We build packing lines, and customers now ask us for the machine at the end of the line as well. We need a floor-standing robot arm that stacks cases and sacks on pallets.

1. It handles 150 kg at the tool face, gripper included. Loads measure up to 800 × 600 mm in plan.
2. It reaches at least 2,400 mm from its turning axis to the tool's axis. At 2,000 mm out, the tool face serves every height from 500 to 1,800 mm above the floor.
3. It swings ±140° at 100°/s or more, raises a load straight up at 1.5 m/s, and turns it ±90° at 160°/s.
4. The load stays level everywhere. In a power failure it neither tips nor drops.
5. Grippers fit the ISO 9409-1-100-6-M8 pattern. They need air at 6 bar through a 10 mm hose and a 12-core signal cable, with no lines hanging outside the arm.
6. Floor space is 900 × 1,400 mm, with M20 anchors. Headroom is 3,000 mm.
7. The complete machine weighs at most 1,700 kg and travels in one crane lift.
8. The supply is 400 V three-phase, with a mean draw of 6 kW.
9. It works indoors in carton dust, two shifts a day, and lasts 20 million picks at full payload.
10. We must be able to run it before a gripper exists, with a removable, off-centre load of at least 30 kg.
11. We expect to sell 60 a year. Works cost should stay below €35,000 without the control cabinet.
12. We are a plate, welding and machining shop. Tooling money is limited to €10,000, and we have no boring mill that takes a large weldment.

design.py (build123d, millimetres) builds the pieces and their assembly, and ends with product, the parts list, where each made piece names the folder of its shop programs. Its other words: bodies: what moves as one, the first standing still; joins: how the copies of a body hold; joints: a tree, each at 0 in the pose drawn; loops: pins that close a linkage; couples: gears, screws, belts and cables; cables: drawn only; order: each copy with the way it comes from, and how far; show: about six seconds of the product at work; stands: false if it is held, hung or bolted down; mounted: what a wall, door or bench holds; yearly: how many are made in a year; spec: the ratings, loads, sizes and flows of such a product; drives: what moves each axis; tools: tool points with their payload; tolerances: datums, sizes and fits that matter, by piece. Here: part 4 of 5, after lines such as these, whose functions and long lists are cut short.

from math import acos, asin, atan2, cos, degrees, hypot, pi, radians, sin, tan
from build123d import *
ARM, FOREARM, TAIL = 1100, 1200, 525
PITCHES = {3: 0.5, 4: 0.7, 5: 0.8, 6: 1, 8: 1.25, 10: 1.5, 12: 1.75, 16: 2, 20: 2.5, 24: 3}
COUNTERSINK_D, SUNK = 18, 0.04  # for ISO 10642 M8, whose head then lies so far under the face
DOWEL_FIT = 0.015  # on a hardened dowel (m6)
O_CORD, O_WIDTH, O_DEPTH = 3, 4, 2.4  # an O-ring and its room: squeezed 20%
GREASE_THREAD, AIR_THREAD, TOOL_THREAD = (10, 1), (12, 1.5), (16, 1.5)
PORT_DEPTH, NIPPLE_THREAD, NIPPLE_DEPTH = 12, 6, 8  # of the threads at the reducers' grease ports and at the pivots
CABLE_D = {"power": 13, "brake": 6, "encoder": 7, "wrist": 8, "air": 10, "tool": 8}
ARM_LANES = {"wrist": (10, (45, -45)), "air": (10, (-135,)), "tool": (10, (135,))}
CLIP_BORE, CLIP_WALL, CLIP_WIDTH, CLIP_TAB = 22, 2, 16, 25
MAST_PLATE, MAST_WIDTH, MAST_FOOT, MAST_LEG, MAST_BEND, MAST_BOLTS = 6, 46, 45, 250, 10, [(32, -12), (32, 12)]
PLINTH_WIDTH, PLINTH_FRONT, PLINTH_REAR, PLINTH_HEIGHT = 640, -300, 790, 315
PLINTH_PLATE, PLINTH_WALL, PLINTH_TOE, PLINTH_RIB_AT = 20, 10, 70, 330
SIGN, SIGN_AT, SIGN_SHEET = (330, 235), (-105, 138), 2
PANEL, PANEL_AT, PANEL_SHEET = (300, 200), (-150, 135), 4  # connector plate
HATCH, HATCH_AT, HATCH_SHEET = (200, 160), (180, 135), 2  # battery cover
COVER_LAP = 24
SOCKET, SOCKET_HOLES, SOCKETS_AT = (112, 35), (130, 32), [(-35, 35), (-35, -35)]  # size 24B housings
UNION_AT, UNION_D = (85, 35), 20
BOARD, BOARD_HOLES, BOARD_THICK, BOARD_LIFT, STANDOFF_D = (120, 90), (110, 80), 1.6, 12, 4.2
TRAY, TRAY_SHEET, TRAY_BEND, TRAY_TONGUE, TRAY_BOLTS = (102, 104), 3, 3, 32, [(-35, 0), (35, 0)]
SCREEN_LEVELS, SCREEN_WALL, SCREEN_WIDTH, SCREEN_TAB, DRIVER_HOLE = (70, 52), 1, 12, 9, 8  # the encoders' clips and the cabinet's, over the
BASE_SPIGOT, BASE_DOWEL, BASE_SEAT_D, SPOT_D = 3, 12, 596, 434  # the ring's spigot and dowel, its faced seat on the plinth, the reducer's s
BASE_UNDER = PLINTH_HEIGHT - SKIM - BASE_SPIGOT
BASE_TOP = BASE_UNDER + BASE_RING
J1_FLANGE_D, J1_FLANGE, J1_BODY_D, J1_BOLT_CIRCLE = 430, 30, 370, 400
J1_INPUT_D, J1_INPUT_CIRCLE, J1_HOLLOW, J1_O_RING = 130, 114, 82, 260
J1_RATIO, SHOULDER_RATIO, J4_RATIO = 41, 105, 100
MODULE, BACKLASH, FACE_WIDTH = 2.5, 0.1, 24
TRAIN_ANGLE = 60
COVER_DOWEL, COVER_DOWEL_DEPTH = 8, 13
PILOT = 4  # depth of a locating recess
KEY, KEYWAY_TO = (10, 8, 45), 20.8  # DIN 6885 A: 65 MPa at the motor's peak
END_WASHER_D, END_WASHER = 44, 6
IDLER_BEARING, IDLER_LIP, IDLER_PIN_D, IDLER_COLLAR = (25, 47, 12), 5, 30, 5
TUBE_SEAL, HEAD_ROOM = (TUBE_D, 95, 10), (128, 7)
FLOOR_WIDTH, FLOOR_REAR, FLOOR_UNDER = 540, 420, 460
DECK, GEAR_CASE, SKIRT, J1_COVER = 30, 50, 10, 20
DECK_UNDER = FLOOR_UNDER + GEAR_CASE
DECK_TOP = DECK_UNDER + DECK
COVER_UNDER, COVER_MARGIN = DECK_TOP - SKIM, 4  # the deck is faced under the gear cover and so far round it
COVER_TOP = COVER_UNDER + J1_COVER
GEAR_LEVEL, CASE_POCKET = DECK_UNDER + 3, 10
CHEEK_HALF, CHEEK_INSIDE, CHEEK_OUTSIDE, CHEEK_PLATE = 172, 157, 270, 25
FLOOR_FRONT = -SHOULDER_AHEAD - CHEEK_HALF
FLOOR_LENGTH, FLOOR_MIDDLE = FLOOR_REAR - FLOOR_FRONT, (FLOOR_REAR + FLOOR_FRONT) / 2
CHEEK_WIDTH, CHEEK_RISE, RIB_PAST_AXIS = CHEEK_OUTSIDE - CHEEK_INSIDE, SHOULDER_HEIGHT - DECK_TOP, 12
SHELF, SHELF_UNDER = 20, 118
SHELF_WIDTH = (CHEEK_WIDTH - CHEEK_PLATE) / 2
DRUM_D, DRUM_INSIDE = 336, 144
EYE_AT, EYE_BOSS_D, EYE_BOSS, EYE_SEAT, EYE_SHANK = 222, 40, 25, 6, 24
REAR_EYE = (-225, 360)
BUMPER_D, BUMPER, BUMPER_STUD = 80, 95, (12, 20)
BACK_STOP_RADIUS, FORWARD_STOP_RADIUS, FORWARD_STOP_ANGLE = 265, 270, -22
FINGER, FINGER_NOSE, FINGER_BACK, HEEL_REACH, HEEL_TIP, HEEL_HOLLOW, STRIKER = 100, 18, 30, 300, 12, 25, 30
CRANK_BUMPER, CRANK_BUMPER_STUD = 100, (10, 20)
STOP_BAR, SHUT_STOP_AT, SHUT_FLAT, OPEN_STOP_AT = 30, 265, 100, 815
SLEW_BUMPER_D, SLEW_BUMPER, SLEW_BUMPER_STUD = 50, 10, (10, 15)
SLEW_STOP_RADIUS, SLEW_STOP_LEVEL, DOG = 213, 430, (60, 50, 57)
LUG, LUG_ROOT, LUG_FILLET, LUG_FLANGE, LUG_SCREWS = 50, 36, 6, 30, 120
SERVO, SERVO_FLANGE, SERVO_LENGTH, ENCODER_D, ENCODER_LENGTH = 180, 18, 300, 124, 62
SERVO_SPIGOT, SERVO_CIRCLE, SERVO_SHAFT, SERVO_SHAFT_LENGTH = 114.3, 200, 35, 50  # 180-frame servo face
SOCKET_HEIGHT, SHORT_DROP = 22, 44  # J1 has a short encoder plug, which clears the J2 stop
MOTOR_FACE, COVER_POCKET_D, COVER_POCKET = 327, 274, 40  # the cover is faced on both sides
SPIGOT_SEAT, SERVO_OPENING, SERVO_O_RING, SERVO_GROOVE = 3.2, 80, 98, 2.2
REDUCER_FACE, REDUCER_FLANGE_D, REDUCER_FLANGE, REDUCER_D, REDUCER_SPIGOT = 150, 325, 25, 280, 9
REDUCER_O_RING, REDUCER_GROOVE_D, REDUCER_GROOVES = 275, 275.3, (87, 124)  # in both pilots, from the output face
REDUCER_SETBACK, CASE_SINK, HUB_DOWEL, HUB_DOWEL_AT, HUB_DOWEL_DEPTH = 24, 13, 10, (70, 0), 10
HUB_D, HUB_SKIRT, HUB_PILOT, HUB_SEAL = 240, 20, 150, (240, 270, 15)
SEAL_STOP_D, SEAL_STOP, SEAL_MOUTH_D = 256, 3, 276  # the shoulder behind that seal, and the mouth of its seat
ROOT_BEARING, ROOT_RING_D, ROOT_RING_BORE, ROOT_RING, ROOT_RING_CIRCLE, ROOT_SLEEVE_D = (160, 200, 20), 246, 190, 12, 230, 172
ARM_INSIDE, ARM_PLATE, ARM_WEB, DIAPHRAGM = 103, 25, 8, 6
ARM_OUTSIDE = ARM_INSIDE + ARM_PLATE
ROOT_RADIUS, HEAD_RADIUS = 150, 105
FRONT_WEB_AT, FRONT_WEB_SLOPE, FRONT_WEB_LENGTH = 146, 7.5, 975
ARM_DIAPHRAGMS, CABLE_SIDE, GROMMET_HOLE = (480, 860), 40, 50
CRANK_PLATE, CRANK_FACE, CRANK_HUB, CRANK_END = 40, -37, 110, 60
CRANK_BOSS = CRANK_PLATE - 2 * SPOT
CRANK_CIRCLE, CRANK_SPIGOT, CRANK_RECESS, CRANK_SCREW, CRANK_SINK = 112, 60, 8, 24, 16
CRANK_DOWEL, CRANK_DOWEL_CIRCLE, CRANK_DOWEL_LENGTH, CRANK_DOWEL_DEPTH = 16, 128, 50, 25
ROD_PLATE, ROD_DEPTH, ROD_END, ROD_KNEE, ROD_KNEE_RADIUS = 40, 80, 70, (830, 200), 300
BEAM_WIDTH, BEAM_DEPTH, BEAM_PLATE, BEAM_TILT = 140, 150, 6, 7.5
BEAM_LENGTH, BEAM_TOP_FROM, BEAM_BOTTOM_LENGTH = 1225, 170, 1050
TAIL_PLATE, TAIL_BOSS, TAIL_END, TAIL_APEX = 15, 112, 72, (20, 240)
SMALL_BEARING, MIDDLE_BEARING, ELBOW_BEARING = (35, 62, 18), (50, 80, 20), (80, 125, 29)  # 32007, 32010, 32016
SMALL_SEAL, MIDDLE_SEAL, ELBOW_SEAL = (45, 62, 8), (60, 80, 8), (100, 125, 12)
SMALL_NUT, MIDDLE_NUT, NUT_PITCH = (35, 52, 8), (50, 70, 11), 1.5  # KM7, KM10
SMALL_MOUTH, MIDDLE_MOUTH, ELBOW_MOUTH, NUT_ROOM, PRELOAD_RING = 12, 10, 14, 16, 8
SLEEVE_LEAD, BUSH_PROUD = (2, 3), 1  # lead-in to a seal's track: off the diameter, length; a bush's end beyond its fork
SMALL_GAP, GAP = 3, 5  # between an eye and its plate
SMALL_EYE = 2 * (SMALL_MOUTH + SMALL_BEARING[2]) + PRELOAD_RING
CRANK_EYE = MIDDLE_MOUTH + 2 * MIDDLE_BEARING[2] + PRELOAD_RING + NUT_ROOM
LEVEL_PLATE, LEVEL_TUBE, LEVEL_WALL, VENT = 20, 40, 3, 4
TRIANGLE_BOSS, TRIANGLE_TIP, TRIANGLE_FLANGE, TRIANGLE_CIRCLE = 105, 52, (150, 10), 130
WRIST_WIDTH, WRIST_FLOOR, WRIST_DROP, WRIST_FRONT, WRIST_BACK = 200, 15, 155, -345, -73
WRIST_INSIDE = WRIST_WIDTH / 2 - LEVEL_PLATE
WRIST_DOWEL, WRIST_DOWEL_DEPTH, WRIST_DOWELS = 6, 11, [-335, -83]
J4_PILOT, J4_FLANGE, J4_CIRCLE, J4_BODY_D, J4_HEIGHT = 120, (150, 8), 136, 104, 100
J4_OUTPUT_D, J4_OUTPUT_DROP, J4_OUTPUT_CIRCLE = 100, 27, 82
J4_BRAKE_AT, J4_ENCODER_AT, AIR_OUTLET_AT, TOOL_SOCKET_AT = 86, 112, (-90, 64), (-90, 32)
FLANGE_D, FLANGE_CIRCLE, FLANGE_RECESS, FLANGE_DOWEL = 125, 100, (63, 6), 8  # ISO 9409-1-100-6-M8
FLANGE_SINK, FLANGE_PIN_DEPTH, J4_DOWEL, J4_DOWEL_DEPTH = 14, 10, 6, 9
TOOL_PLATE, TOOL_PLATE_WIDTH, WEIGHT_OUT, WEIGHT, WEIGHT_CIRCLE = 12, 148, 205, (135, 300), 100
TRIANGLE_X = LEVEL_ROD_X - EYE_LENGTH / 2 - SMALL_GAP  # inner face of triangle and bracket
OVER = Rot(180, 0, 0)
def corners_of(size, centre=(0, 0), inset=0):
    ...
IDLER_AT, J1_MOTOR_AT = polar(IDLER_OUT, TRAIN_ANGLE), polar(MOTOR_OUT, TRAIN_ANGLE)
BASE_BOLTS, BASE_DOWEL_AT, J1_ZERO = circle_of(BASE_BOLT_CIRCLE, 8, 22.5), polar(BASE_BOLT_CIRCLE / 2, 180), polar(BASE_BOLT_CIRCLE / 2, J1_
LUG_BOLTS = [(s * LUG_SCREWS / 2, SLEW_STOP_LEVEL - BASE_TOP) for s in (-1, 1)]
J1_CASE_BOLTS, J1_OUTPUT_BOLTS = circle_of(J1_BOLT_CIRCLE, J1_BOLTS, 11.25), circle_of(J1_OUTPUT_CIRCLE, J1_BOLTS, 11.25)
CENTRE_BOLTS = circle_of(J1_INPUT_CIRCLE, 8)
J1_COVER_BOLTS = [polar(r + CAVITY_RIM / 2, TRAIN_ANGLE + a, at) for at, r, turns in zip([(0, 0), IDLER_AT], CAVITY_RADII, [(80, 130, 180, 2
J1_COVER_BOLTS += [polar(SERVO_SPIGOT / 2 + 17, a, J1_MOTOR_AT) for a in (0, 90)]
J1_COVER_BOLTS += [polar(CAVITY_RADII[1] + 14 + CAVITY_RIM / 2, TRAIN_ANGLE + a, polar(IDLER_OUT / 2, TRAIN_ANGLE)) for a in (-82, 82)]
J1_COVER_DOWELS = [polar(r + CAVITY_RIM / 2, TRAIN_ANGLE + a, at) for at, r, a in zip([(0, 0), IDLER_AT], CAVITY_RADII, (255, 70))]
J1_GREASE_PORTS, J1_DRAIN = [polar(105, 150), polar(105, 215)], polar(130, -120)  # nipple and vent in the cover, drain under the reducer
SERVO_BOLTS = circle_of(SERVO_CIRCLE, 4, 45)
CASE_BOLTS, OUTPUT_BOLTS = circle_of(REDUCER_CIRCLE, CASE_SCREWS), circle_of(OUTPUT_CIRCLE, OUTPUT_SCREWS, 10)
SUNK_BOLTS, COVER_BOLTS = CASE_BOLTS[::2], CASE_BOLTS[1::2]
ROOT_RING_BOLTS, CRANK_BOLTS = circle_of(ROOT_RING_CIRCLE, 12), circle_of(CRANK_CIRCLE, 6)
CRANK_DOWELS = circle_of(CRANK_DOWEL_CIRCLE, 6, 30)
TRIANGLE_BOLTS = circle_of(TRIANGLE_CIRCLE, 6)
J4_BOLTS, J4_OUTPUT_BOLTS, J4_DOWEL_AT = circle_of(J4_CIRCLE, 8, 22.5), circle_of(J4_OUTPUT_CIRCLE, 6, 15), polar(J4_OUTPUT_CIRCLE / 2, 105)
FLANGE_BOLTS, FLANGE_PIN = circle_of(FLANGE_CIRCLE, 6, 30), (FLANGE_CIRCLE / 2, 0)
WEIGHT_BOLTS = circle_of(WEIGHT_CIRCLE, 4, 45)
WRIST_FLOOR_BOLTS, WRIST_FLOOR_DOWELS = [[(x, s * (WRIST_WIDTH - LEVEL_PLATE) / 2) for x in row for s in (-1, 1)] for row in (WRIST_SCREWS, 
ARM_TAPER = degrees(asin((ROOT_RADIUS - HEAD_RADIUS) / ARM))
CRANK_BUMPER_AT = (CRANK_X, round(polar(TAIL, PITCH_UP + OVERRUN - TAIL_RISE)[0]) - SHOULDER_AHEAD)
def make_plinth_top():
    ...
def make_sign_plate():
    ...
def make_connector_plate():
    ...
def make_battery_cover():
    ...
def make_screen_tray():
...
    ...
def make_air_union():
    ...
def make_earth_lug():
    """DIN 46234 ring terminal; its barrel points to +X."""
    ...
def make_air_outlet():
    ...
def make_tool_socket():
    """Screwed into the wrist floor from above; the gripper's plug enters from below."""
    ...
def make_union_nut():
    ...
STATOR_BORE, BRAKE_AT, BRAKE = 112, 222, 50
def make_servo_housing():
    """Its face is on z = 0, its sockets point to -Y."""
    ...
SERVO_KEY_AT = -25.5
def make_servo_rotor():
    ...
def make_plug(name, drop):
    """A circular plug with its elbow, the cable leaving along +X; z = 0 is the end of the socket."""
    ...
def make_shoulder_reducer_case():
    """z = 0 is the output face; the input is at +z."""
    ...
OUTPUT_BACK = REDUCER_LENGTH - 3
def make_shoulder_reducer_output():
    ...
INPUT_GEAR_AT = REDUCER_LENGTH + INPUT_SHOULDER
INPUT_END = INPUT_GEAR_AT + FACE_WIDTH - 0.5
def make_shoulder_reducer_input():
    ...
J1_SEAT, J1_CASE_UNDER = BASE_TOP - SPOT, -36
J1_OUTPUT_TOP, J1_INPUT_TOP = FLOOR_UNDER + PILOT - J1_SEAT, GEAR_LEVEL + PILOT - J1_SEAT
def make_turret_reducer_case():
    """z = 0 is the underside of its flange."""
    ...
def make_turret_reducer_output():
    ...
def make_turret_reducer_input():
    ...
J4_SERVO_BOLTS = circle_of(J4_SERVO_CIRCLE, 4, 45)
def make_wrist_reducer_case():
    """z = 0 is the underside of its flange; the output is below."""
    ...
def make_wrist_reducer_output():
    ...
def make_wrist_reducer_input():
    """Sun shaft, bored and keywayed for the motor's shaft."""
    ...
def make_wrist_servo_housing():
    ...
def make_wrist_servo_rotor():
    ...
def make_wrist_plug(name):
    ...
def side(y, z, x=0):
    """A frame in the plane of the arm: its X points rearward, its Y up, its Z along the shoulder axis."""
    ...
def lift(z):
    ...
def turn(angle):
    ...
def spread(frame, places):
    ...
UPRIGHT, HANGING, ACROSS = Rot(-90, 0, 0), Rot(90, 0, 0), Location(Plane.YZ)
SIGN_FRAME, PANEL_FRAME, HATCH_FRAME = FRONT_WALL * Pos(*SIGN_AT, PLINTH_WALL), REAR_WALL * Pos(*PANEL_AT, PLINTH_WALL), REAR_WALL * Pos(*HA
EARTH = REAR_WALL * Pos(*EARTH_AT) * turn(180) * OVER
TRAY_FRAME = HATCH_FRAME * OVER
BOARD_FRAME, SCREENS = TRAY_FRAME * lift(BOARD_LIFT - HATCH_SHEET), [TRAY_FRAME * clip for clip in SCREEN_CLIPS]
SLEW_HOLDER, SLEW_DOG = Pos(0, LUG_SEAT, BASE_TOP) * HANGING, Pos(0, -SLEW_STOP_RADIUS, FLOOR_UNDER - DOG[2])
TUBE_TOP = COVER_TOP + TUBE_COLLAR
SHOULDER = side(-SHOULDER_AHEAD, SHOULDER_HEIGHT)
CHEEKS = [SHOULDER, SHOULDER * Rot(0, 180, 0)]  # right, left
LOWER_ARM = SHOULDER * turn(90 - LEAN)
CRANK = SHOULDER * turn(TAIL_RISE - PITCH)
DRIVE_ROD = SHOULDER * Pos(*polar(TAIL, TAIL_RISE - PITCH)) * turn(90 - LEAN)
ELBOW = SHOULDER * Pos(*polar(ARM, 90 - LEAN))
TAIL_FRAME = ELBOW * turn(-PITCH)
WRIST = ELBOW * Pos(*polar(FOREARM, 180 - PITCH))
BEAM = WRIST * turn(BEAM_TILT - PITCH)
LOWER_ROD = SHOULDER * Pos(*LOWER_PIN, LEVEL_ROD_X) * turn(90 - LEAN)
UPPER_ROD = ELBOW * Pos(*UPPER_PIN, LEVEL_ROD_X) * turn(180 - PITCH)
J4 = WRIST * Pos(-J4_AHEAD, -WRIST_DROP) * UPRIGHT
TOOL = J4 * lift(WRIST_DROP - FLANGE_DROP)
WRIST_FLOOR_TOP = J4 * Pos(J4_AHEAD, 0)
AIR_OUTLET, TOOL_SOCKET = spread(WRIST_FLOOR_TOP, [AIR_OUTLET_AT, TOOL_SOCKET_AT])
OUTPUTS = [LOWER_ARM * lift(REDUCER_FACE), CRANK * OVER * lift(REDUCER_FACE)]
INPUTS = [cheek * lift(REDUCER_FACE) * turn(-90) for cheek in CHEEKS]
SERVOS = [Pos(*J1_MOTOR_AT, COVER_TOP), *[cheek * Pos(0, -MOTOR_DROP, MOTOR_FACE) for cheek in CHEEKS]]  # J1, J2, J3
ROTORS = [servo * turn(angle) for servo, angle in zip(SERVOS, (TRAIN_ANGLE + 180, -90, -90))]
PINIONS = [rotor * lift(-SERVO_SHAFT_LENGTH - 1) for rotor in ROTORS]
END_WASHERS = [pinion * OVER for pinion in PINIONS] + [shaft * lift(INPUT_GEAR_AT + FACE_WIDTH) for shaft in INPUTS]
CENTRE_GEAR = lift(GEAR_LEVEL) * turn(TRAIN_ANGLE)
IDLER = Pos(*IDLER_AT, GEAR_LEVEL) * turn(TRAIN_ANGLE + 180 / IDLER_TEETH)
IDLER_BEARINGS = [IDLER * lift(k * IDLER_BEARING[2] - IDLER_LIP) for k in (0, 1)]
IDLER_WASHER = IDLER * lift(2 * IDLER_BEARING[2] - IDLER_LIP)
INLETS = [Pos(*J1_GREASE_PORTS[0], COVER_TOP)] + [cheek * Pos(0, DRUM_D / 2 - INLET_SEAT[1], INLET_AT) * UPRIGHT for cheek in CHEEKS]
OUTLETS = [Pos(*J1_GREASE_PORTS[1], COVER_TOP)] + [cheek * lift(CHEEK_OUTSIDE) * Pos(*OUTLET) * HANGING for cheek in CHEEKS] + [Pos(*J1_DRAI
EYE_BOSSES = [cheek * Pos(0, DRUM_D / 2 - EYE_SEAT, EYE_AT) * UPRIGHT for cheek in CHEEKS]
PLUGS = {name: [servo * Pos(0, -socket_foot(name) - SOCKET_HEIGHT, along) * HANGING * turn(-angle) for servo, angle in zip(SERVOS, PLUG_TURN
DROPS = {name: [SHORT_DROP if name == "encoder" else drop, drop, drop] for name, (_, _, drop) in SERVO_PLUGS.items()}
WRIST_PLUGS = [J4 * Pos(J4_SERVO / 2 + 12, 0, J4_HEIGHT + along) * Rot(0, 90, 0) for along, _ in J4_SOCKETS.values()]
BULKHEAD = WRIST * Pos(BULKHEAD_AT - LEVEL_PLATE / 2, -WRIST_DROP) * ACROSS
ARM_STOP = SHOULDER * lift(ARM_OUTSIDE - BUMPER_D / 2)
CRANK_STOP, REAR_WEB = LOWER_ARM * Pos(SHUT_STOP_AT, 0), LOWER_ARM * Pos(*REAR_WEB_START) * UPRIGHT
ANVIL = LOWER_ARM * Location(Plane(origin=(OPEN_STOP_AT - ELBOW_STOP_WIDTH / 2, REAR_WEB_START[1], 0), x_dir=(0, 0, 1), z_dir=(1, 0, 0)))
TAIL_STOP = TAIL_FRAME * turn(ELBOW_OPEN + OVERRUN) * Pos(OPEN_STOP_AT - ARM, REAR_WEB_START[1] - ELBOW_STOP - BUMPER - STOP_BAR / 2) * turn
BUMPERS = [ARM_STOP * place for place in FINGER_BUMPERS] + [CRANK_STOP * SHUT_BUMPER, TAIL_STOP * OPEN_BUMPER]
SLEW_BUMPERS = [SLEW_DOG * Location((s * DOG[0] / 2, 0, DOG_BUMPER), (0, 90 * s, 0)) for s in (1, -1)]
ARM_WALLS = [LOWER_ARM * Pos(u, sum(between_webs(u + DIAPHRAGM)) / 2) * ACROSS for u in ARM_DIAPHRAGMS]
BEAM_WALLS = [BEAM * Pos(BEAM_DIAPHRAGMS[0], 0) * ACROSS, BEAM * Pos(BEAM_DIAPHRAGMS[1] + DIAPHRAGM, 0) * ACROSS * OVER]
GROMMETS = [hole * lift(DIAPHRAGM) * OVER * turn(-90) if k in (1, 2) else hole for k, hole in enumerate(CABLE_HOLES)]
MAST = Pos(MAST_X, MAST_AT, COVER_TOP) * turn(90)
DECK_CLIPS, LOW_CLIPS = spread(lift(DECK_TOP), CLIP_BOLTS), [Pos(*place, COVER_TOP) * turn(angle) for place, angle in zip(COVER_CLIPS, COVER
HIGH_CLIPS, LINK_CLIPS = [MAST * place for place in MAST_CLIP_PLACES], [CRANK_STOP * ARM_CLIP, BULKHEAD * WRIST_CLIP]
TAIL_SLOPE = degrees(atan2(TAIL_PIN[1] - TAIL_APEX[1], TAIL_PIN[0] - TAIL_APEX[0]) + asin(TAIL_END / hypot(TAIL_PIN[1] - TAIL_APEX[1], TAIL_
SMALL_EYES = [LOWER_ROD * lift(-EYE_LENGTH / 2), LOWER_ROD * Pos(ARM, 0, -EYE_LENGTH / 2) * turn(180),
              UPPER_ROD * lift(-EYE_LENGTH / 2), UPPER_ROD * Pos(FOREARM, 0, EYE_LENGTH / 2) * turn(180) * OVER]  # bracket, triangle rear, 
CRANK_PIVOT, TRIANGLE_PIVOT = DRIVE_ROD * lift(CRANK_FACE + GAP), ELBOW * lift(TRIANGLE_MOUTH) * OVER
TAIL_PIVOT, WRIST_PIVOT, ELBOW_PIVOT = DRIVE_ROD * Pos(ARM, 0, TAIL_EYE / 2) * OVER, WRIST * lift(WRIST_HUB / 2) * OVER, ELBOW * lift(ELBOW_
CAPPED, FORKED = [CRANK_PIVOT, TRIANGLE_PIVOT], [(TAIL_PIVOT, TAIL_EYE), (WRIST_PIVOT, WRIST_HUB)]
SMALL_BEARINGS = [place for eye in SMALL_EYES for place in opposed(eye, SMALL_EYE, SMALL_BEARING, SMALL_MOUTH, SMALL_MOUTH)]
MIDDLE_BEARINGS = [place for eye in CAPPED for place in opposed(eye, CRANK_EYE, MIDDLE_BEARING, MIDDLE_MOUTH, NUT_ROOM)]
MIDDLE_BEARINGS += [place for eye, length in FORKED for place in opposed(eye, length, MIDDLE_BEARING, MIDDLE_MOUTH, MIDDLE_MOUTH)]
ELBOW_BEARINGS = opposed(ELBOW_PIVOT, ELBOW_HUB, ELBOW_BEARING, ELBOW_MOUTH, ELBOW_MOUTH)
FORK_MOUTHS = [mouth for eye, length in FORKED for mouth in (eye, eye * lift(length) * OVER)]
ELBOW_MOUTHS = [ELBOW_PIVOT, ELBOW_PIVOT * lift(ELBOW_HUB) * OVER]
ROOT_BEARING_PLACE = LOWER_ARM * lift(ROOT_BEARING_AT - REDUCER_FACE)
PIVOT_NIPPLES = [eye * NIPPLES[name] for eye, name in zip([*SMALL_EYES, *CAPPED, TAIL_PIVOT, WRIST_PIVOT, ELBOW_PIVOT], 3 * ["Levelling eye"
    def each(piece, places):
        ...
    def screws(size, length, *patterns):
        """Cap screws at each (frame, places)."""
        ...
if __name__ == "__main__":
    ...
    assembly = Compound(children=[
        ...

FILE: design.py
        lift(PLINTH_HEIGHT - PLINTH_PLATE) * make_plinth_top(),  # Plinth top-1
        SIGN_FRAME * make_sign_plate(),  # Sign plate-1
        PANEL_FRAME * make_connector_plate(),  # Connector plate-1
        HATCH_FRAME * make_battery_cover(),  # Battery cover-1
        *screws(6, 12, *[(frame * lift(sheet), corners_of(size, inset=COVER_LAP / 2)) for frame, size, sheet in ((SIGN_FRAME, SIGN, SIGN_SHEET), (PANEL_FRAME, PANEL, PANEL_SHEET), (HATCH_FRAME, HATCH, HATCH_SHEET))]),  # Plate screw
        PANEL_FRAME * Pos(*SOCKETS_AT[0], PANEL_SHEET) * make_panel_socket(),  # Power socket-1
        PANEL_FRAME * Pos(*SOCKETS_AT[1], PANEL_SHEET) * make_panel_socket(),  # Signal socket-1
        *screws(4, 8, *[(PANEL_FRAME * Pos(*at, PANEL_SHEET + 4), corners_of(SOCKET_HOLES)) for at in SOCKETS_AT]),  # Socket screw
        PANEL_FRAME * Pos(*UNION_AT, PANEL_SHEET) * make_air_union(),  # Air union-1
        PANEL_FRAME * Pos(*UNION_AT) * OVER * make_union_nut(),  # Union nut-1
        EARTH * make_ring(6.4, 11, 1),  # Earth lock washer-1
        EARTH * lift(1) * make_earth_lug(),  # Earth lug-1
        EARTH * lift(2) * make_cap_screw(6, 12),  # Earth screw-1
        *each(make_ring(3, STANDOFF_D, BOARD_LIFT), spread(BOARD_FRAME * lift(-BOARD_LIFT), corners_of(BOARD_HOLES))),  # Board standoff
        TRAY_FRAME * make_screen_tray(),  # Screen tray-1
        *each(make_screen_clip(CABLE_D["encoder"]), SCREENS[:3]),  # Small screen clip
        *each(make_screen_clip(CABLE_D["wrist"]), SCREENS[3:]),  # Large screen clip
        *each(make_cap_screw(4, 6), spread(HATCH_FRAME * lift(HATCH_SHEET), TRAY_BOLTS) + [clip * lift(SCREEN_WALL) for clip in SCREENS]),  # Tray screw
        BOARD_FRAME * make_encoder_battery_board(),  # Encoder battery board-1
        *screws(3, 6, (BOARD_FRAME * lift(BOARD_THICK), corners_of(BOARD_HOLES))),  # Board screw

        lift(BASE_UNDER) * make_base_ring(),  # Base ring-1
        lift(BASE_TOP) * make_base_shell(),  # Base shell-1
        SLEW_HOLDER * make_slew_stop_holder(),  # Slew stop holder-1
        lift(SLEW_STOP_LEVEL - LUG / 2) * make_slew_stop_lug(),  # Slew stop lug-1
        *each(make_cap_screw(16, 55), [place * OVER for place in spread(SLEW_HOLDER * lift(-LUG_FLANGE), LUG_BOLTS)]),  # Slew stop screw
        Pos(*BASE_DOWEL_AT, PLINTH_HEIGHT - PLINTH_PLATE) * make_dowel(BASE_DOWEL, 40),  # Base dowel-1
        *screws(20, 60, (lift(BASE_TOP), BASE_BOLTS)),  # Base screw
        lift(J1_SEAT) * make_turret_reducer_case(),  # Turret reducer case-1
        lift(J1_SEAT) * make_turret_reducer_output(),  # Turret reducer output-1
        lift(J1_SEAT) * turn(TRAIN_ANGLE) * make_turret_reducer_input(),  # Turret reducer input-1
        *screws(16, 45, (lift(BASE_UNDER + 17) * OVER, J1_CASE_BOLTS)),  # Turret reducer screw

        lift(DECK_UNDER) * make_turret_deck(),  # Turret deck-1
        lift(FLOOR_UNDER) * make_turret_gear_case(),  # Turret gear case-1
        *each(make_side_skirt(), [side(FLOOR_MIDDLE, FLOOR_UNDER, x) for x in (FLOOR_WIDTH / 2 - SKIRT, -FLOOR_WIDTH / 2)]),  # Side skirt
        *each(make_end_skirt(), [Pos(0, y, FLOOR_UNDER) * HANGING for y in (FLOOR_FRONT + SKIRT, FLOOR_REAR)]),  # End skirt
        SLEW_DOG * make_slew_stop_dog(),  # Slew stop dog-1
        *each(make_bumper(SLEW_BUMPER_D, SLEW_BUMPER, SLEW_BUMPER_STUD), SLEW_BUMPERS),  # Slew bumper
        *each(make_cheek_web(), [cheek * lift(CHEEK_INSIDE + SHELF_WIDTH) for cheek in CHEEKS]),  # Cheek web
        *each(make_cheek_rib(), [cheek * Pos(s * CHEEK_HALF, 0, CHEEK_INSIDE + CHEEK_WIDTH / 2) * Rot(0, -90 * s, 0) for cheek in CHEEKS for s in (-1, 1)]),  # Cheek rib
        *each(make_cheek_shelf(), [cheek * Pos(0, SHELF_UNDER - CHEEK_RISE, x) * UPRIGHT for cheek in CHEEKS for x in (CHEEK_INSIDE + SHELF_WIDTH / 2, CHEEK_OUTSIDE - SHELF_WIDTH / 2)]),  # Cheek shelf
        *each(make_cheek_drum(), [cheek * lift(DRUM_INSIDE) for cheek in CHEEKS]),  # Cheek drum
        *each(make_eye_boss(), EYE_BOSSES),  # Eye boss
        *each(make_eye_bolt(), [boss * lift(EYE_BOSS) * turn(90) for boss in EYE_BOSSES] + [Pos(*REAR_EYE, DECK_TOP) * turn(-60)]),  # Lifting eye bolt
        SHOULDER * lift(TRIANGLE_X - LEVEL_PLATE) * make_levelling_bracket(),  # Levelling bracket-1
        ARM_STOP * lift(FINGER) * make_arm_stop_bracket(),  # Arm stop bracket-1
        ARM_STOP * make_arm_stop(),  # Arm stop-1
        Pos(*CRANK_BUMPER_AT, DECK_TOP) * make_bumper(BUMPER_D, CRANK_BUMPER, CRANK_BUMPER_STUD),  # Crank bumper-1
        *each(make_bumper(BUMPER_D, BUMPER, BUMPER_STUD), BUMPERS),  # Bumper
        lift(FLOOR_UNDER + PILOT + O_DEPTH / 2) * make_o_ring(J1_O_RING),  # Turret O-ring-1
        *screws(16, 55, (lift(DECK_UNDER - 17), J1_OUTPUT_BOLTS)),  # Turret screw

        CENTRE_GEAR * make_centre_gear(),  # Centre gear-1
        *screws(6, 25, (CENTRE_GEAR * lift(FACE_WIDTH - HEAD_ROOM[1]), CENTRE_BOLTS)),  # Centre gear screw, thread lock
        CENTRE_GEAR * lift(FACE_WIDTH - HEAD_ROOM[1]) * OVER * make_lip_seal(TUBE_SEAL),  # Tube seal-1
        Pos(*IDLER_AT, DECK_UNDER - CASE_POCKET) * make_idler_pin(),  # Idler pin-1
        IDLER * make_idler_gear(),  # Idler gear-1
        *each(make_ring(IDLER_BEARING[0], 32, IDLER_BEARING[2]), IDLER_BEARINGS),  # Idler bearing inner ring
        *each(make_ring(32.6, *IDLER_BEARING[1:]), IDLER_BEARINGS),  # Idler bearing outer ring
        IDLER_WASHER * make_idler_washer(),  # Idler washer-1
        lift(COVER_UNDER) * make_turret_gear_cover(),  # Turret gear cover-1
        *each(make_dowel(COVER_DOWEL, 30), spread(lift(COVER_UNDER + 1 - COVER_DOWEL_DEPTH), J1_COVER_DOWELS)),  # Cover dowel
        *screws(8, 25, (lift(COVER_TOP - 9), J1_COVER_BOLTS)),  # Turret cover screw
        lift(COVER_TOP) * make_cable_tube(),  # Cable tube-1
        lift(TUBE_TOP) * make_tube_grommet(),  # Tube grommet-1
        MAST * make_harness_mast(),  # Harness mast-1
        *each(make_cable_clip(), DECK_CLIPS + LOW_CLIPS + HIGH_CLIPS + LINK_CLIPS),  # Cable clip
        *each(make_cap_screw(8, 16), [clip * lift(CLIP_WALL) for clip in DECK_CLIPS + LINK_CLIPS]),  # Clip screw
        *each(make_cap_screw(8, 16), [clip * lift(CLIP_WALL) for clip in LOW_CLIPS + HIGH_CLIPS] + spread(MAST * lift(MAST_PLATE), MAST_BOLTS)),  # Harness screw, thread lock
        *each(make_grease_nipple(GREASE_THREAD[0]), INLETS),  # Grease nipple
        *each(make_drain_plug(), OUTLETS),  # Drain plug

        *each(make_servo_housing(), SERVOS),  # Servo motor housing
        *each(make_servo_rotor(), ROTORS),  # Servo motor rotor
        *each(make_ring(35.6, 140, BRAKE), [servo * lift(BRAKE_AT) for servo in SERVOS]),  # Servo motor brake
        *each(make_ring(12.4, 70, 30), [servo * lift(SERVO_LENGTH) for servo in SERVOS]),  # Servo motor encoder
        *screws(12, 35, *[(servo * lift(SERVO_FLANGE), SERVO_BOLTS) for servo in SERVOS]),  # Motor screw, thread lock
        *each(make_o_ring(SERVO_O_RING), [servo * lift(-SPIGOT_SEAT - 1) for servo in SERVOS]),  # Motor O-ring
        *each(make_plug("power", DROPS["power"][0]), PLUGS["power"]),  # Power plug
        *each(make_plug("brake", DROPS["brake"][0]), PLUGS["brake"]),  # Brake plug
        PLUGS["encoder"][0] * make_plug("encoder", SHORT_DROP),  # Turret encoder plug-1
        *each(make_plug("encoder", DROPS["encoder"][1]), PLUGS["encoder"][1:]),  # Encoder plug
        *each(make_motor_pinion(), PINIONS),  # Motor pinion
        *each(make_key(), [rotor * lift(SERVO_KEY_AT) for rotor in ROTORS]),  # Key
        *each(make_end_washer(), END_WASHERS),  # End washer
        *each(make_countersunk_screw(8, 20), [washer * lift(END_WASHER - SUNK) for washer in END_WASHERS + [IDLER_WASHER]]),  # End screw, thread lock

        *each(make_shoulder_reducer_case(), [cheek * lift(REDUCER_FACE) for cheek in CHEEKS]),  # Shoulder reducer case
        *each(make_o_ring(REDUCER_O_RING), [cheek * lift(REDUCER_FACE + z) for cheek in CHEEKS for z in REDUCER_GROOVES]),  # Reducer O-ring
        *each(make_shoulder_reducer_output(), OUTPUTS),  # Shoulder reducer output
        *each(make_shoulder_reducer_input(), INPUTS),  # Shoulder reducer input
        *each(make_input_gear(), [shaft * lift(INPUT_GEAR_AT) for shaft in INPUTS]),  # Input gear
        *each(make_shoulder_gear_cover(), [cheek * lift(CHEEK_OUTSIDE) for cheek in CHEEKS]),  # Shoulder gear cover
        *screws(12, 30, *[(cheek * lift(CHEEK_OUTSIDE - CASE_SINK), SUNK_BOLTS) for cheek in CHEEKS]),  # Reducer case screw, thread lock
        *screws(12, 90, *[(cheek * lift(MOTOR_FACE - 13), COVER_BOLTS) for cheek in CHEEKS]),  # Shoulder reducer screw
        *each(make_lip_seal(HUB_SEAL), [cheek * lift(DRUM_INSIDE + SEAL_STOP + HUB_SEAL[2]) * OVER for cheek in CHEEKS]),  # Hub seal
        *each(make_dowel(HUB_DOWEL, 2 * HUB_DOWEL_DEPTH), [output * Pos(*HUB_DOWEL_AT, -HUB_DOWEL_DEPTH) for output in OUTPUTS]),  # Hub dowel
        OUTPUTS[0] * OVER * make_arm_hub(),  # Arm hub-1
        *screws(16, 150, (OUTPUTS[0] * lift(OUTPUT_BACK - 17), OUTPUT_BOLTS)),  # Arm hub screw, thread lock
        OUTPUTS[1] * OVER * make_crank_hub(),  # Crank hub-1
        *screws(16, 120, (OUTPUTS[1] * lift(OUTPUT_BACK - 17), OUTPUT_BOLTS)),  # Crank hub screw, thread lock
        ROOT_BEARING_PLACE * make_root_inner_ring(),  # Root bearing inner ring-1
        ROOT_BEARING_PLACE * make_root_outer_ring(),  # Root bearing outer ring-1
        LOWER_ARM * lift(-ARM_INSIDE) * make_root_bearing_retainer(),  # Root bearing retainer-1
        *screws(8, 30, (LOWER_ARM * lift(ROOT_RING - ARM_INSIDE), ROOT_RING_BOLTS)),  # Retainer screw
        CRANK * lift(ROOT_BEARING_END - REDUCER_FACE) * make_root_sleeve(),  # Root sleeve-1
        CRANK * lift(CRANK_FACE - CRANK_BOSS) * make_crank(),  # Crank-1
        *each(make_dowel(CRANK_DOWEL + DOWEL_FIT, CRANK_DOWEL_LENGTH), spread(CRANK * lift(CRANK_FACE - CRANK_BOSS - CRANK_DOWEL_DEPTH), CRANK_DOWELS)),  # Crank dowel
        *each(make_dowel_plug(), spread(CRANK * lift(CRANK_FACE), CRANK_DOWELS)),  # Dowel plug, thread lock
        *screws(CRANK_SCREW, 60, (CRANK * lift(CRANK_FACE - CRANK_SINK), CRANK_BOLTS)),  # Crank screw

        LOWER_ARM * lift(ARM_INSIDE) * make_lower_arm_right_side(),  # Lower arm right side-1
        LOWER_ARM * lift(-ARM_OUTSIDE) * make_lower_arm_left_side(),  # Lower arm left side-1
        *each(make_lower_arm_doubler(), [LOWER_ARM * Pos(ARM, 0, x) for x in (ARM_OUTSIDE, -ELBOW_FORK / 2)]),  # Lower arm doubler
        LOWER_ARM * Pos(0, FRONT_WEB_AT) * turn(-FRONT_WEB_SLOPE) * HANGING * make_lower_arm_front_web(),  # Lower arm front web-1
        REAR_WEB * make_lower_arm_rear_web(),  # Lower arm rear web-1
        ANVIL * make_elbow_stop(),  # Elbow stop-1
        CRANK_STOP * Pos(0, -STOP_BAR / 2) * UPRIGHT * make_crank_stop(),  # Crank stop-1
        LOWER_ARM * lift(ARM_OUTSIDE) * make_heel_doubler(),  # Heel doubler-1
        LOWER_ARM * turn(ARM_TAPER) * Pos(BACK_STOP_RADIUS, STRIKER / 2 - ROOT_RADIUS, ARM_OUTSIDE + ARM_PLATE / 2) * make_arm_striker(),  # Arm striker-1
        ARM_WALLS[0] * make_lower_diaphragm(),  # Lower diaphragm-1
        ARM_WALLS[1] * make_upper_diaphragm(),  # Upper diaphragm-1
        *each(make_grommet(GROMMET_HOLE, DIAPHRAGM, ARM_LANES), GROMMETS),  # Grommet

        *each(make_forearm_side(), [BEAM * lift(x) for x in (BEAM_INSIDE / 2, -BEAM_WIDTH / 2)]),  # Forearm side
        BEAM * Pos(BEAM_TOP_FROM, BEAM_DEPTH / 2) * HANGING * make_forearm_top(),  # Forearm top-1
        BEAM * Pos(0, -BEAM_DEPTH / 2) * UPRIGHT * make_forearm_bottom(),  # Forearm bottom-1
        *each(make_forearm_diaphragm(), BEAM_WALLS),  # Forearm diaphragm
        TAIL_FRAME * lift(BEAM_WIDTH / 2) * make_tail_plate(),  # Tail plate-1
        TAIL_FRAME * lift(-TAIL_FORK / 2) * make_left_tail_plate(),  # Left tail plate-1
        TAIL_FRAME * Pos(*TAIL_APEX) * turn(TAIL_SLOPE) * Pos(0, -BEAM_PLATE) * HANGING * make_tail_top(),  # Tail top-1
        TAIL_STOP * make_tail_stop(),  # Tail stop-1
        ELBOW_PIVOT * make_elbow_hub(),  # Elbow hub-1
        WRIST_PIVOT * make_wrist_hub(),  # Wrist hub-1
        DRIVE_ROD * lift(-ROD_PLATE / 2) * make_drive_rod(),  # Drive rod-1
        CRANK_PIVOT * make_crank_eye(),  # Crank eye-1
        TAIL_PIVOT * make_tail_eye(),  # Tail eye-1
        ELBOW * lift(TRIANGLE_X - LEVEL_PLATE) * make_elbow_triangle(),  # Elbow triangle-1
        TRIANGLE_PIVOT * make_triangle_hub(),  # Triangle hub-1
        *screws(8, 25, (TRIANGLE_PIVOT * lift(TRIANGLE_SEAT + TRIANGLE_FLANGE[1]), TRIANGLE_BOLTS)),  # Triangle screw
        LOWER_ROD * HANGING * make_lower_levelling_rod(),  # Lower levelling rod-1
        UPPER_ROD * HANGING * make_upper_levelling_rod(),  # Upper levelling rod-1
        *each(make_levelling_eye(), SMALL_EYES),  # Levelling eye

        *each(make_levelling_pin(), [eye * lift(-SMALL_GAP - LEVEL_PLATE) for eye in SMALL_EYES]),  # Levelling pin
        *each(make_cone(SMALL_BEARING), SMALL_BEARINGS),  # Rod bearing cone
        *each(make_cup(SMALL_BEARING), SMALL_BEARINGS),  # Rod bearing cup
        *each(make_rod_seal_sleeve(), [eye * lift(-SMALL_GAP) for eye in SMALL_EYES]),  # Rod seal sleeve
        *each(make_rod_preload_ring(), [eye * lift(SMALL_MOUTH + SMALL_BEARING[2]) for eye in SMALL_EYES]),  # Rod preload ring
        *each(make_lip_seal(SMALL_SEAL), SMALL_EYES),  # Rod seal
        *each(make_locknut(SMALL_NUT), [eye * lift(SMALL_EYE - SMALL_MOUTH) for eye in SMALL_EYES]),  # Rod locknut
        *each(make_end_cap(SMALL_BEARING[1]), [eye * lift(SMALL_EYE) for eye in SMALL_EYES]),  # Rod end cap
        *each(make_circlip(SMALL_BEARING[1]), [eye * lift(SMALL_EYE) for eye in SMALL_EYES]),  # Rod circlip
        CRANK_PIVOT * lift(-GAP - CRANK_BOSS) * make_crank_pin(),  # Crank pin-1
        TAIL_PIVOT * lift(-GAP - TAIL_PLATE) * make_tail_pin(),  # Tail pin-1
        WRIST_PIVOT * lift(-GAP - LEVEL_PLATE) * make_wrist_pin(),  # Wrist pin-1
        *each(make_cone(MIDDLE_BEARING), MIDDLE_BEARINGS),  # Pivot bearing cone
        *each(make_cup(MIDDLE_BEARING), MIDDLE_BEARINGS),  # Pivot bearing cup
        *each(make_pivot_seal_sleeve(), [mouth * lift(-GAP) for mouth in (CRANK_PIVOT, TAIL_PIVOT, WRIST_PIVOT)]),  # Pivot seal sleeve
        TAIL_PIVOT * lift(TAIL_GRIP - GAP - TAIL_PLATE) * OVER * make_tail_bush(),  # Tail bush-1
        WRIST_PIVOT * lift(WRIST_GRIP - GAP - LEVEL_PLATE) * OVER * make_wrist_bush(),  # Wrist bush-1
        *each(make_pivot_preload_ring(), [eye * lift(MIDDLE_MOUTH + MIDDLE_BEARING[2]) for eye in CAPPED]),  # Pivot preload ring
        TAIL_PIVOT * lift(MIDDLE_MOUTH + MIDDLE_BEARING[2]) * make_tail_spacer(),  # Tail spacer-1
        WRIST_PIVOT * lift(MIDDLE_MOUTH + MIDDLE_BEARING[2]) * make_wrist_spacer(),  # Wrist spacer-1

        *each(make_lip_seal(MIDDLE_SEAL), CAPPED + FORK_MOUTHS),  # Pivot seal
        *each(make_locknut(MIDDLE_NUT), [eye * lift(CRANK_EYE - NUT_ROOM) for eye in CAPPED] + [eye * lift(length + GAP + plate + BUSH_PROUD) for (eye, length), plate in zip(FORKED, (TAIL_PLATE, LEVEL_PLATE))]),  # Pivot locknut
        *each(make_end_cap(MIDDLE_BEARING[1]), [eye * lift(CRANK_EYE) for eye in CAPPED]),  # Pivot end cap
        *each(make_circlip(MIDDLE_BEARING[1]), [eye * lift(CRANK_EYE) for eye in CAPPED]),  # Pivot circlip
        ELBOW * lift(ELBOW_FORK / 2) * OVER * make_elbow_shaft(),  # Elbow shaft-1
        *each(make_cone(ELBOW_BEARING), ELBOW_BEARINGS),  # Elbow bearing cone
        *each(make_cup(ELBOW_BEARING), ELBOW_BEARINGS),  # Elbow bearing cup
        ELBOW_PIVOT * lift(-GAP) * make_elbow_seal_sleeve(),  # Elbow seal sleeve-1
        ELBOW * lift(-ELBOW_FORK / 2) * make_elbow_bush(),  # Elbow bush-1
        *each(make_lip_seal(ELBOW_SEAL), ELBOW_MOUTHS),  # Elbow seal
        ELBOW_PIVOT * lift(ELBOW_MOUTH + ELBOW_BEARING[2]) * make_elbow_spacer(),  # Elbow spacer-1
        ELBOW * lift(-ELBOW_FORK / 2) * OVER * make_elbow_collar(),  # Elbow collar-1
        *each(make_grease_nipple(NIPPLE_THREAD), PIVOT_NIPPLES),  # Pivot nipple

        WRIST * lift(WRIST_INSIDE) * make_wrist_side(),  # Wrist side-1
        WRIST * lift(-WRIST_WIDTH / 2) * make_wrist_horn(),  # Wrist horn-1
        WRIST_FLOOR_TOP * lift(-WRIST_FLOOR) * make_wrist_floor(),  # Wrist floor-1
        *screws(8, 30, (WRIST_FLOOR_TOP * lift(-WRIST_FLOOR) * OVER, WRIST_FLOOR_BOLTS)),  # Wrist floor screw
        *each(make_dowel(WRIST_DOWEL, 24), spread(WRIST_FLOOR_TOP * lift(1 - WRIST_FLOOR), WRIST_FLOOR_DOWELS)),  # Wrist dowel
        BULKHEAD * make_wrist_bulkhead(),  # Wrist bulkhead-1
        *each(make_countersunk_screw(8, 35), [BULKHEAD * end * lift(LEVEL_PLATE - SUNK) for end in BULKHEAD_ENDS]),  # Bulkhead screw
        J4 * make_wrist_reducer_case(),  # Wrist reducer case-1
        J4 * make_wrist_reducer_output(),  # Wrist reducer output-1
        J4 * make_wrist_reducer_input(),  # Wrist reducer input-1
        *screws(6, 20, (J4 * lift(J4_FLANGE[1]), J4_BOLTS), (J4 * lift(J4_HEIGHT + 8), J4_SERVO_BOLTS)),  # Wrist drive screw
        J4 * lift(J4_HEIGHT) * make_wrist_servo_housing(),  # Wrist motor housing-1
        J4 * lift(J4_HEIGHT) * make_wrist_servo_rotor(),  # Wrist motor rotor-1
        J4 * lift(J4_HEIGHT + J4_BRAKE_AT) * make_ring(15.6, 60, 22),  # Wrist motor brake-1
        J4 * lift(J4_HEIGHT + J4_ENCODER_AT) * make_ring(8.4, 46, 16),  # Wrist motor encoder-1
        WRIST_PLUGS[0] * make_wrist_plug("power"),  # Wrist plug-1
        WRIST_PLUGS[1] * make_wrist_plug("encoder"),  # Wrist encoder plug-1
        AIR_OUTLET * make_air_outlet(),  # Air outlet-1
        TOOL_SOCKET * make_tool_socket(),  # Tool socket-1
        J4 * Pos(*J4_DOWEL_AT, -J4_OUTPUT_DROP - J4_DOWEL_DEPTH) * make_dowel(J4_DOWEL, 16),  # Output dowel-1
        TOOL * make_tool_flange(),  # Tool flange-1
        *screws(8, 45, (TOOL * lift(FLANGE_SINK) * OVER, [(x, -y) for x, y in J4_OUTPUT_BOLTS])),  # Flange screw
        TOOL * Pos(*FLANGE_PIN, -11) * make_dowel(FLANGE_DOWEL, 20),  # Flange dowel-1
        TOOL * lift(-TOOL_PLATE) * make_weight_plate(),  # Weight plate-1
        *screws(8, 25, (TOOL * lift(-TOOL_PLATE) * OVER, FLANGE_BOLTS)),  # Tool screw
        TOOL * Pos(-WEIGHT_OUT, 0, -TOOL_PLATE - WEIGHT[1]) * make_test_weight(),  # Test weight-1
        *screws(10, 30, (TOOL * Pos(-WEIGHT_OUT, 0), WEIGHT_BOLTS)),  # Weight screw
    ])

# ================================================================ product
WHITE, BLACK, BRIGHT, BLACKENED = "#f1eded paint", "black paint", "steel", "blackened steel"
S235, S355, C45, CRMO, GEAR_STEEL, ALUMINIUM = "mild steel S235", "structural steel S355", "steel C45", "alloy steel 42CrMo4", "case-hardening steel 16MnCr5", "aluminium 6061-T6"
GALVANISED = "galvanised steel DX51D"


def made(material, finish, *names):
    return {name: {"folder": name.lower().replace(" ", "_"), "material": material, "finish": finish} for name in names}


def bought(name, finish, grams, material="steel", *threads):
    return {"bought": name, "finish": finish, "material": material, "grams": grams, **({"threads": list(threads)} if threads else {})}


def thread(male, d, start, end, at=(0, 0), pitch=None):
    return {"male": male, "d": d, "pitch": pitch or PITCHES[d], "from": [*at, start], "to": [*at, end]}


def taper(name, title, cone, cup):
    return {f"{name} cone": bought(f"taper roller bearing {title}", BRIGHT, cone), f"{name} cup": bought(f"taper roller bearing {title}", BRIGHT, cup)}


def lip_seal(seal, grams):
    return bought("rotary shaft lip seal DIN 3760 {} x {} x {}".format(*seal), "black rubber", grams, "rubber NBR")


def cap_screws(sizes):
    return {name: {"bought": f"ISO4762 {size}", "finish": BLACKENED} for name, size in sizes.items()}


SERVO_NAME = "AC servo motor 180 frame 7.5 kW 400 V 48 N m, up to 3000 rpm, with short shaft, thermal protector, 24 V 48 N m brake and multi-turn absolute encoder"
WRIST_SERVO_NAME = "AC servo motor 80 frame 1 kW 400 V 3.2 N m 3000 rpm with thermal protector, 24 V 3.2 N m brake and multi-turn absolute encoder"
TURRET_REDUCER = f"hollow cycloidal reducer {J1_RATIO}:1, 3900 N m, with main bearings for 20000 N m"
SHOULDER_REDUCER = f"cycloidal reducer size 500, {SHOULDER_RATIO}:1, 4900 N m, with main bearings for 11000 N m"
WRIST_REDUCER = f"planetary flange reducer {J4_RATIO}:1, 300 N m, with taper roller output bearings"
ROOT_BEARING_NAME = "sealed ball bearing 61832 C4 160 x 200 x 20"

PIECES = {
    **made(S235, BLACK, "Plinth foot", "Plinth front", "Plinth rear", "Plinth side", "Plinth rib", "Plinth top", "Connector plate", "Battery cover", "Base shell"),
    **made(S235, "#948a8c paint", "Sign plate"),
    **made(S355, BLACK, "Base ring", "Slew stop holder", "Slew stop lug"),
    **made(S355, WHITE, "Turret deck", "Turret gear case", "Side skirt", "End skirt", "Slew stop dog", "Cheek web", "Cheek rib", "Cheek shelf", "Cheek drum", "Eye boss",
           "Levelling bracket", "Arm stop", "Arm stop bracket", "Harness mast", "Turret gear cover", "Shoulder gear cover", "Root bearing retainer", "Crank",
           "Heel doubler", "Arm striker", "Elbow stop", "Crank stop", "Tail stop",
           "Lower arm right side", "Lower arm left side", "Lower arm doubler", "Lower arm front web", "Lower arm rear web", "Lower diaphragm", "Upper diaphragm",
           "Forearm side", "Forearm top", "Forearm bottom", "Forearm diaphragm", "Tail plate", "Left tail plate", "Tail top", "Elbow hub", "Wrist hub", "Drive rod", "Crank eye", "Tail eye",
           "Elbow triangle", "Lower levelling rod", "Upper levelling rod", "Levelling eye"),
    **made(GEAR_STEEL, BRIGHT, "Motor pinion", "Input gear", "Idler gear", "Centre gear"),
    **made(C45, WHITE, "Arm hub", "Crank hub", "Root sleeve"),
    **made(C45, BLACKENED, "Cable tube", "Idler pin", "Idler washer", "End washer", "Triangle hub", "Rod seal sleeve", "Rod preload ring",
           "Pivot seal sleeve", "Pivot preload ring", "Tail spacer", "Wrist spacer", "Elbow seal sleeve", "Elbow spacer", "Elbow collar", "Tail bush", "Wrist bush", "Elbow bush"),
    **made(CRMO, BLACKENED, "Levelling pin", "Crank pin", "Tail pin"),
    **made(CRMO, WHITE, "Wrist pin", "Elbow shaft"),
    **made(ALUMINIUM, WHITE, "Wrist side", "Wrist horn", "Wrist bulkhead", "Wrist floor"),
    **made(C45, "nickel", "Tool flange"),
    **made(S235, "zinc steel", "Weight plate"),
    **made(S235, BLACKENED, "Test weight"),
    **made(GALVANISED, "zinc steel", "Screen tray"),
    **made("FR4", "green", "Encoder battery board"),

    "Servo motor housing": bought(SERVO_NAME, BLACK, 21500),
    "Servo motor rotor": bought(SERVO_NAME, BRIGHT, 9000, "steel", thread(False, 8, -SERVO_SHAFT_LENGTH, 19 - SERVO_SHAFT_LENGTH)),
    "Servo motor brake": bought(SERVO_NAME, "zinc steel", 3000),
    "Servo motor encoder": bought(SERVO_NAME, "green plastic", 200, "PBT-GF30"),
    "Wrist motor housing": bought(WRIST_SERVO_NAME, BLACK, 2300),
    "Wrist motor rotor": bought(WRIST_SERVO_NAME, BRIGHT, 900),
    "Wrist motor brake": bought(WRIST_SERVO_NAME, "zinc steel", 450),
    "Wrist motor encoder": bought(WRIST_SERVO_NAME, "green plastic", 60, "PBT-GF30"),
    "Turret reducer case": bought(TURRET_REDUCER, BLACKENED, 34000, "steel", *[thread(False, 16, 0, J1_FLANGE, at) for at in J1_CASE_BOLTS],
                                  thread(False, GREASE_THREAD[0], J1_CASE_UNDER, J1_CASE_UNDER + PORT_DEPTH, J1_DRAIN, GREASE_THREAD[1])),
    "Turret reducer output": bought(TURRET_REDUCER, BRIGHT, 42000, "steel", *[thread(False, 16, J1_OUTPUT_TOP, J1_OUTPUT_TOP - 32, at) for at in J1_OUTPUT_BOLTS]),
    "Turret reducer input": bought(TURRET_REDUCER, BRIGHT, 9000, "steel", *[thread(False, 6, J1_INPUT_TOP, J1_INPUT_TOP - 16, at) for at in CENTRE_BOLTS]),
    "Shoulder reducer case": bought(SHOULDER_REDUCER, BLACKENED, 18500),
    "Shoulder reducer output": bought(SHOULDER_REDUCER, BRIGHT, 35000),
    "Shoulder reducer input": bought(SHOULDER_REDUCER, BRIGHT, 2200, "steel", thread(False, 8, INPUT_END, INPUT_END - 19)),
    "Wrist reducer case": bought(WRIST_REDUCER, "grey paint", 3600, "steel", *[thread(False, 6, J4_HEIGHT, J4_HEIGHT - 15, at) for at in J4_SERVO_BOLTS]),
    "Wrist reducer output": bought(WRIST_REDUCER, BRIGHT, 3200, "steel", *[thread(False, 8, -J4_OUTPUT_DROP, 15 - J4_OUTPUT_DROP, at) for at in J4_OUTPUT_BOLTS]),
    "Wrist reducer input": bought(WRIST_REDUCER, BRIGHT, 600),

    **taper("Rod bearing", "32007 X", 145, 80), **taper("Pivot bearing", "32010 X", 240, 130), **taper("Elbow bearing", "32016 X", 850, 430),
    "Root bearing inner ring": bought(ROOT_BEARING_NAME, BRIGHT, 680), "Root bearing outer ring": bought(ROOT_BEARING_NAME, BRIGHT, 770),
    "Idler bearing inner ring": {"bought": "BEARING 6005"}, "Idler bearing outer ring": {"bought": "BEARING 6005"},
    "Rod seal": lip_seal(SMALL_SEAL, 16), "Pivot seal": lip_seal(MIDDLE_SEAL, 25), "Elbow seal": lip_seal(ELBOW_SEAL, 60), "Tube seal": lip_seal(TUBE_SEAL, 40), "Hub seal": lip_seal(HUB_SEAL, 350),
    "Rod end cap": bought("sealing cap 62 x 8, steel with an NBR skin", "black rubber", 25, "rubber NBR"),
    "Pivot end cap": bought("sealing cap 80 x 8, steel with an NBR skin", "black rubber", 40, "rubber NBR"),
    "Rod circlip": {**bought("circlip DIN 472 62 x 2", BLACKENED, 12, "spring steel"), "flexible": True},
    "Pivot circlip": {**bought("circlip DIN 472 80 x 2.5", BLACKENED, 23, "spring steel"), "flexible": True},
    "Rod locknut": bought("self-locking shaft nut M35 x 1.5 in the size of DIN 981 KM7", BLACKENED, 60, "steel", thread(False, SMALL_NUT[0], 0, SMALL_NUT[2], pitch=NUT_PITCH)),
    "Pivot locknut": bought("self-locking shaft nut M50 x 1.5 in the size of DIN 981 KM10", BLACKENED, 140, "steel", thread(False, MIDDLE_NUT[0], 0, MIDDLE_NUT[2], pitch=NUT_PITCH)),
    **{f"{name} O-ring": {"bought": f"ORING {bore}x{O_CORD}"} for name, bore in (("Motor", SERVO_O_RING), ("Turret", J1_O_RING), ("Reducer", REDUCER_O_RING))},
    "Key": bought("parallel key DIN 6885 A {} x {} x {}".format(*KEY), BRIGHT, 27),
    "Bumper": bought("polyurethane buffer 80 x 95, 92 Shore A, 1950 J, with a steel face, on a steel plate with M12 stud", "#c9c6c0 rubber", 1070, "TPU", thread(True, BUMPER_STUD[0], 0, -BUMPER_STUD[1])),
    "Crank bumper": bought("polyurethane buffer 80 x 100, 80 Shore A, 1100 J, with a steel face, on a steel plate with M10 stud", "#b8432e rubber", 1080, "TPU",
                           thread(True, CRANK_BUMPER_STUD[0], 0, -CRANK_BUMPER_STUD[1])),
    "Slew bumper": bought("polyurethane buffer 50 x 10, 92 Shore A, on a steel plate with M10 stud", "#d9922e rubber", 60, "TPU", thread(True, SLEW_BUMPER_STUD[0], 0, -SLEW_BUMPER_STUD[1])),
    "Lifting eye bolt": bought("eye bolt M16 grade 8, for 4000 kg straight and 1000 kg at any angle", WHITE, 280, "steel", thread(True, 16, 0, -EYE_SHANK)),
    "Pivot nipple": bought("grease nipple DIN 71412 A M6", "zinc steel", 3, "steel", thread(True, NIPPLE_THREAD, 0, -6)),
    "Grease nipple": bought("grease nipple DIN 71412 A M10 x 1", "zinc steel", 7, "steel", thread(True, GREASE_THREAD[0], 0, -6, pitch=GREASE_THREAD[1])),
    "Drain plug": bought("screw plug DIN 908 M10 x 1", "zinc steel", 8, "steel", thread(True, GREASE_THREAD[0], 0, -8, pitch=GREASE_THREAD[1])),
    "Grommet": bought("slit strain-relief grommet for a 50 mm hole, pierced for 4 cables", "black rubber", 28, "rubber EPDM"),
    "Cable clip": bought("rubber-lined P-clip DIN 3016, 22 mm", "zinc steel", 16),
    "Small screen clip": bought("bare tinned P-clip for cable screens, 7 mm", "tin", 3), "Large screen clip": bought("bare tinned P-clip for cable screens, 8 mm", "tin", 3),
    "Plinth grommet": bought("slit strain-relief grommet for a 90 mm hole, pierced for 13 cables", "black rubber", 115, "rubber EPDM"),
    "Tube grommet": bought("slit strain-relief grommet for a 65 mm tube, pierced for 13 cables", "black rubber", 75, "rubber EPDM"),
    "Power socket": bought("modular heavy-duty panel socket size 24B, keyed, 10 poles 1000 V 70 A, 8 poles 400 V 16 A and earth", "grey paint", 330, "aluminium A380"),
    "Signal socket": bought("heavy-duty panel socket size 24B, keyed, 50 V 10 A, 46 poles and shield", "grey paint", 300, "aluminium A380"),
    "Air union": bought("push-in bulkhead union for 10 mm hose, M20 x 1.5", "nickel", 60, "brass C360", thread(True, UNION_D, 0, -24, pitch=1.5)),
    "Air outlet": bought("push-in fitting for 10 mm hose, M12 x 1.5 stud", "nickel", 25, "brass C360", thread(True, AIR_THREAD[0], 0, -8, pitch=AIR_THREAD[1])),
    "Tool socket": bought("keyed M12 panel socket, 12 poles, 30 V 1.5 A, M16 x 1.5 body", "nickel", 30, "brass C360", thread(True, TOOL_THREAD[0], 0, -WRIST_FLOOR, pitch=TOOL_THREAD[1])),
    "Union nut": bought("thin nut M20 x 1.5 of the bulkhead union", "nickel", 10, "brass C360", thread(False, UNION_D, 0, 6, pitch=1.5)),
    "Power plug": bought("keyed elbow plug size 32, 4 poles, 500 V 80 A", BLACK, 320, "aluminium A380"),
    "Brake plug": bought("keyed elbow plug size 10, 4 poles, 24 V 5 A", BLACK, 40, "aluminium A380"),
    "Encoder plug": bought("keyed elbow plug size 20, 6 poles, shielded", BLACK, 110, "aluminium A380"),
    "Turret encoder plug": bought("keyed short elbow plug size 20, 6 poles, shielded", BLACK, 75, "aluminium A380"),
    "Wrist plug": bought("keyed circular plug M17, 8 poles, 500 V 14 A", BLACK, 35, "aluminium A380"),
    "Wrist encoder plug": bought("keyed circular plug M12, A-coded, 8 poles, shielded, 30 V 2 A", "nickel", 22, "zinc"),
    "Board standoff": {"bought": "STANDOFF M3x12"},
    "Earth lock washer": bought("serrated lock washer DIN 6798 A 6.4", "zinc steel", 0.4), "Earth lug": bought("ring terminal DIN 46234 6-6", "tin", 3, "copper"),
    **{f"{name} dowel": {"bought": f"ISO2338 {d}x{length}"} for name, d, length in
       (("Cover", COVER_DOWEL, 30), ("Flange", FLANGE_DOWEL, 20), ("Base", BASE_DOWEL, 40), ("Hub", HUB_DOWEL, 2 * HUB_DOWEL_DEPTH),
        ("Wrist", WRIST_DOWEL, 24), ("Output", J4_DOWEL, 16))},
    "Crank dowel": bought(f"hardened dowel pin ISO 8734 A {CRANK_DOWEL} m6 x {CRANK_DOWEL_LENGTH}", BRIGHT, 78, "bearing steel 100Cr6"),
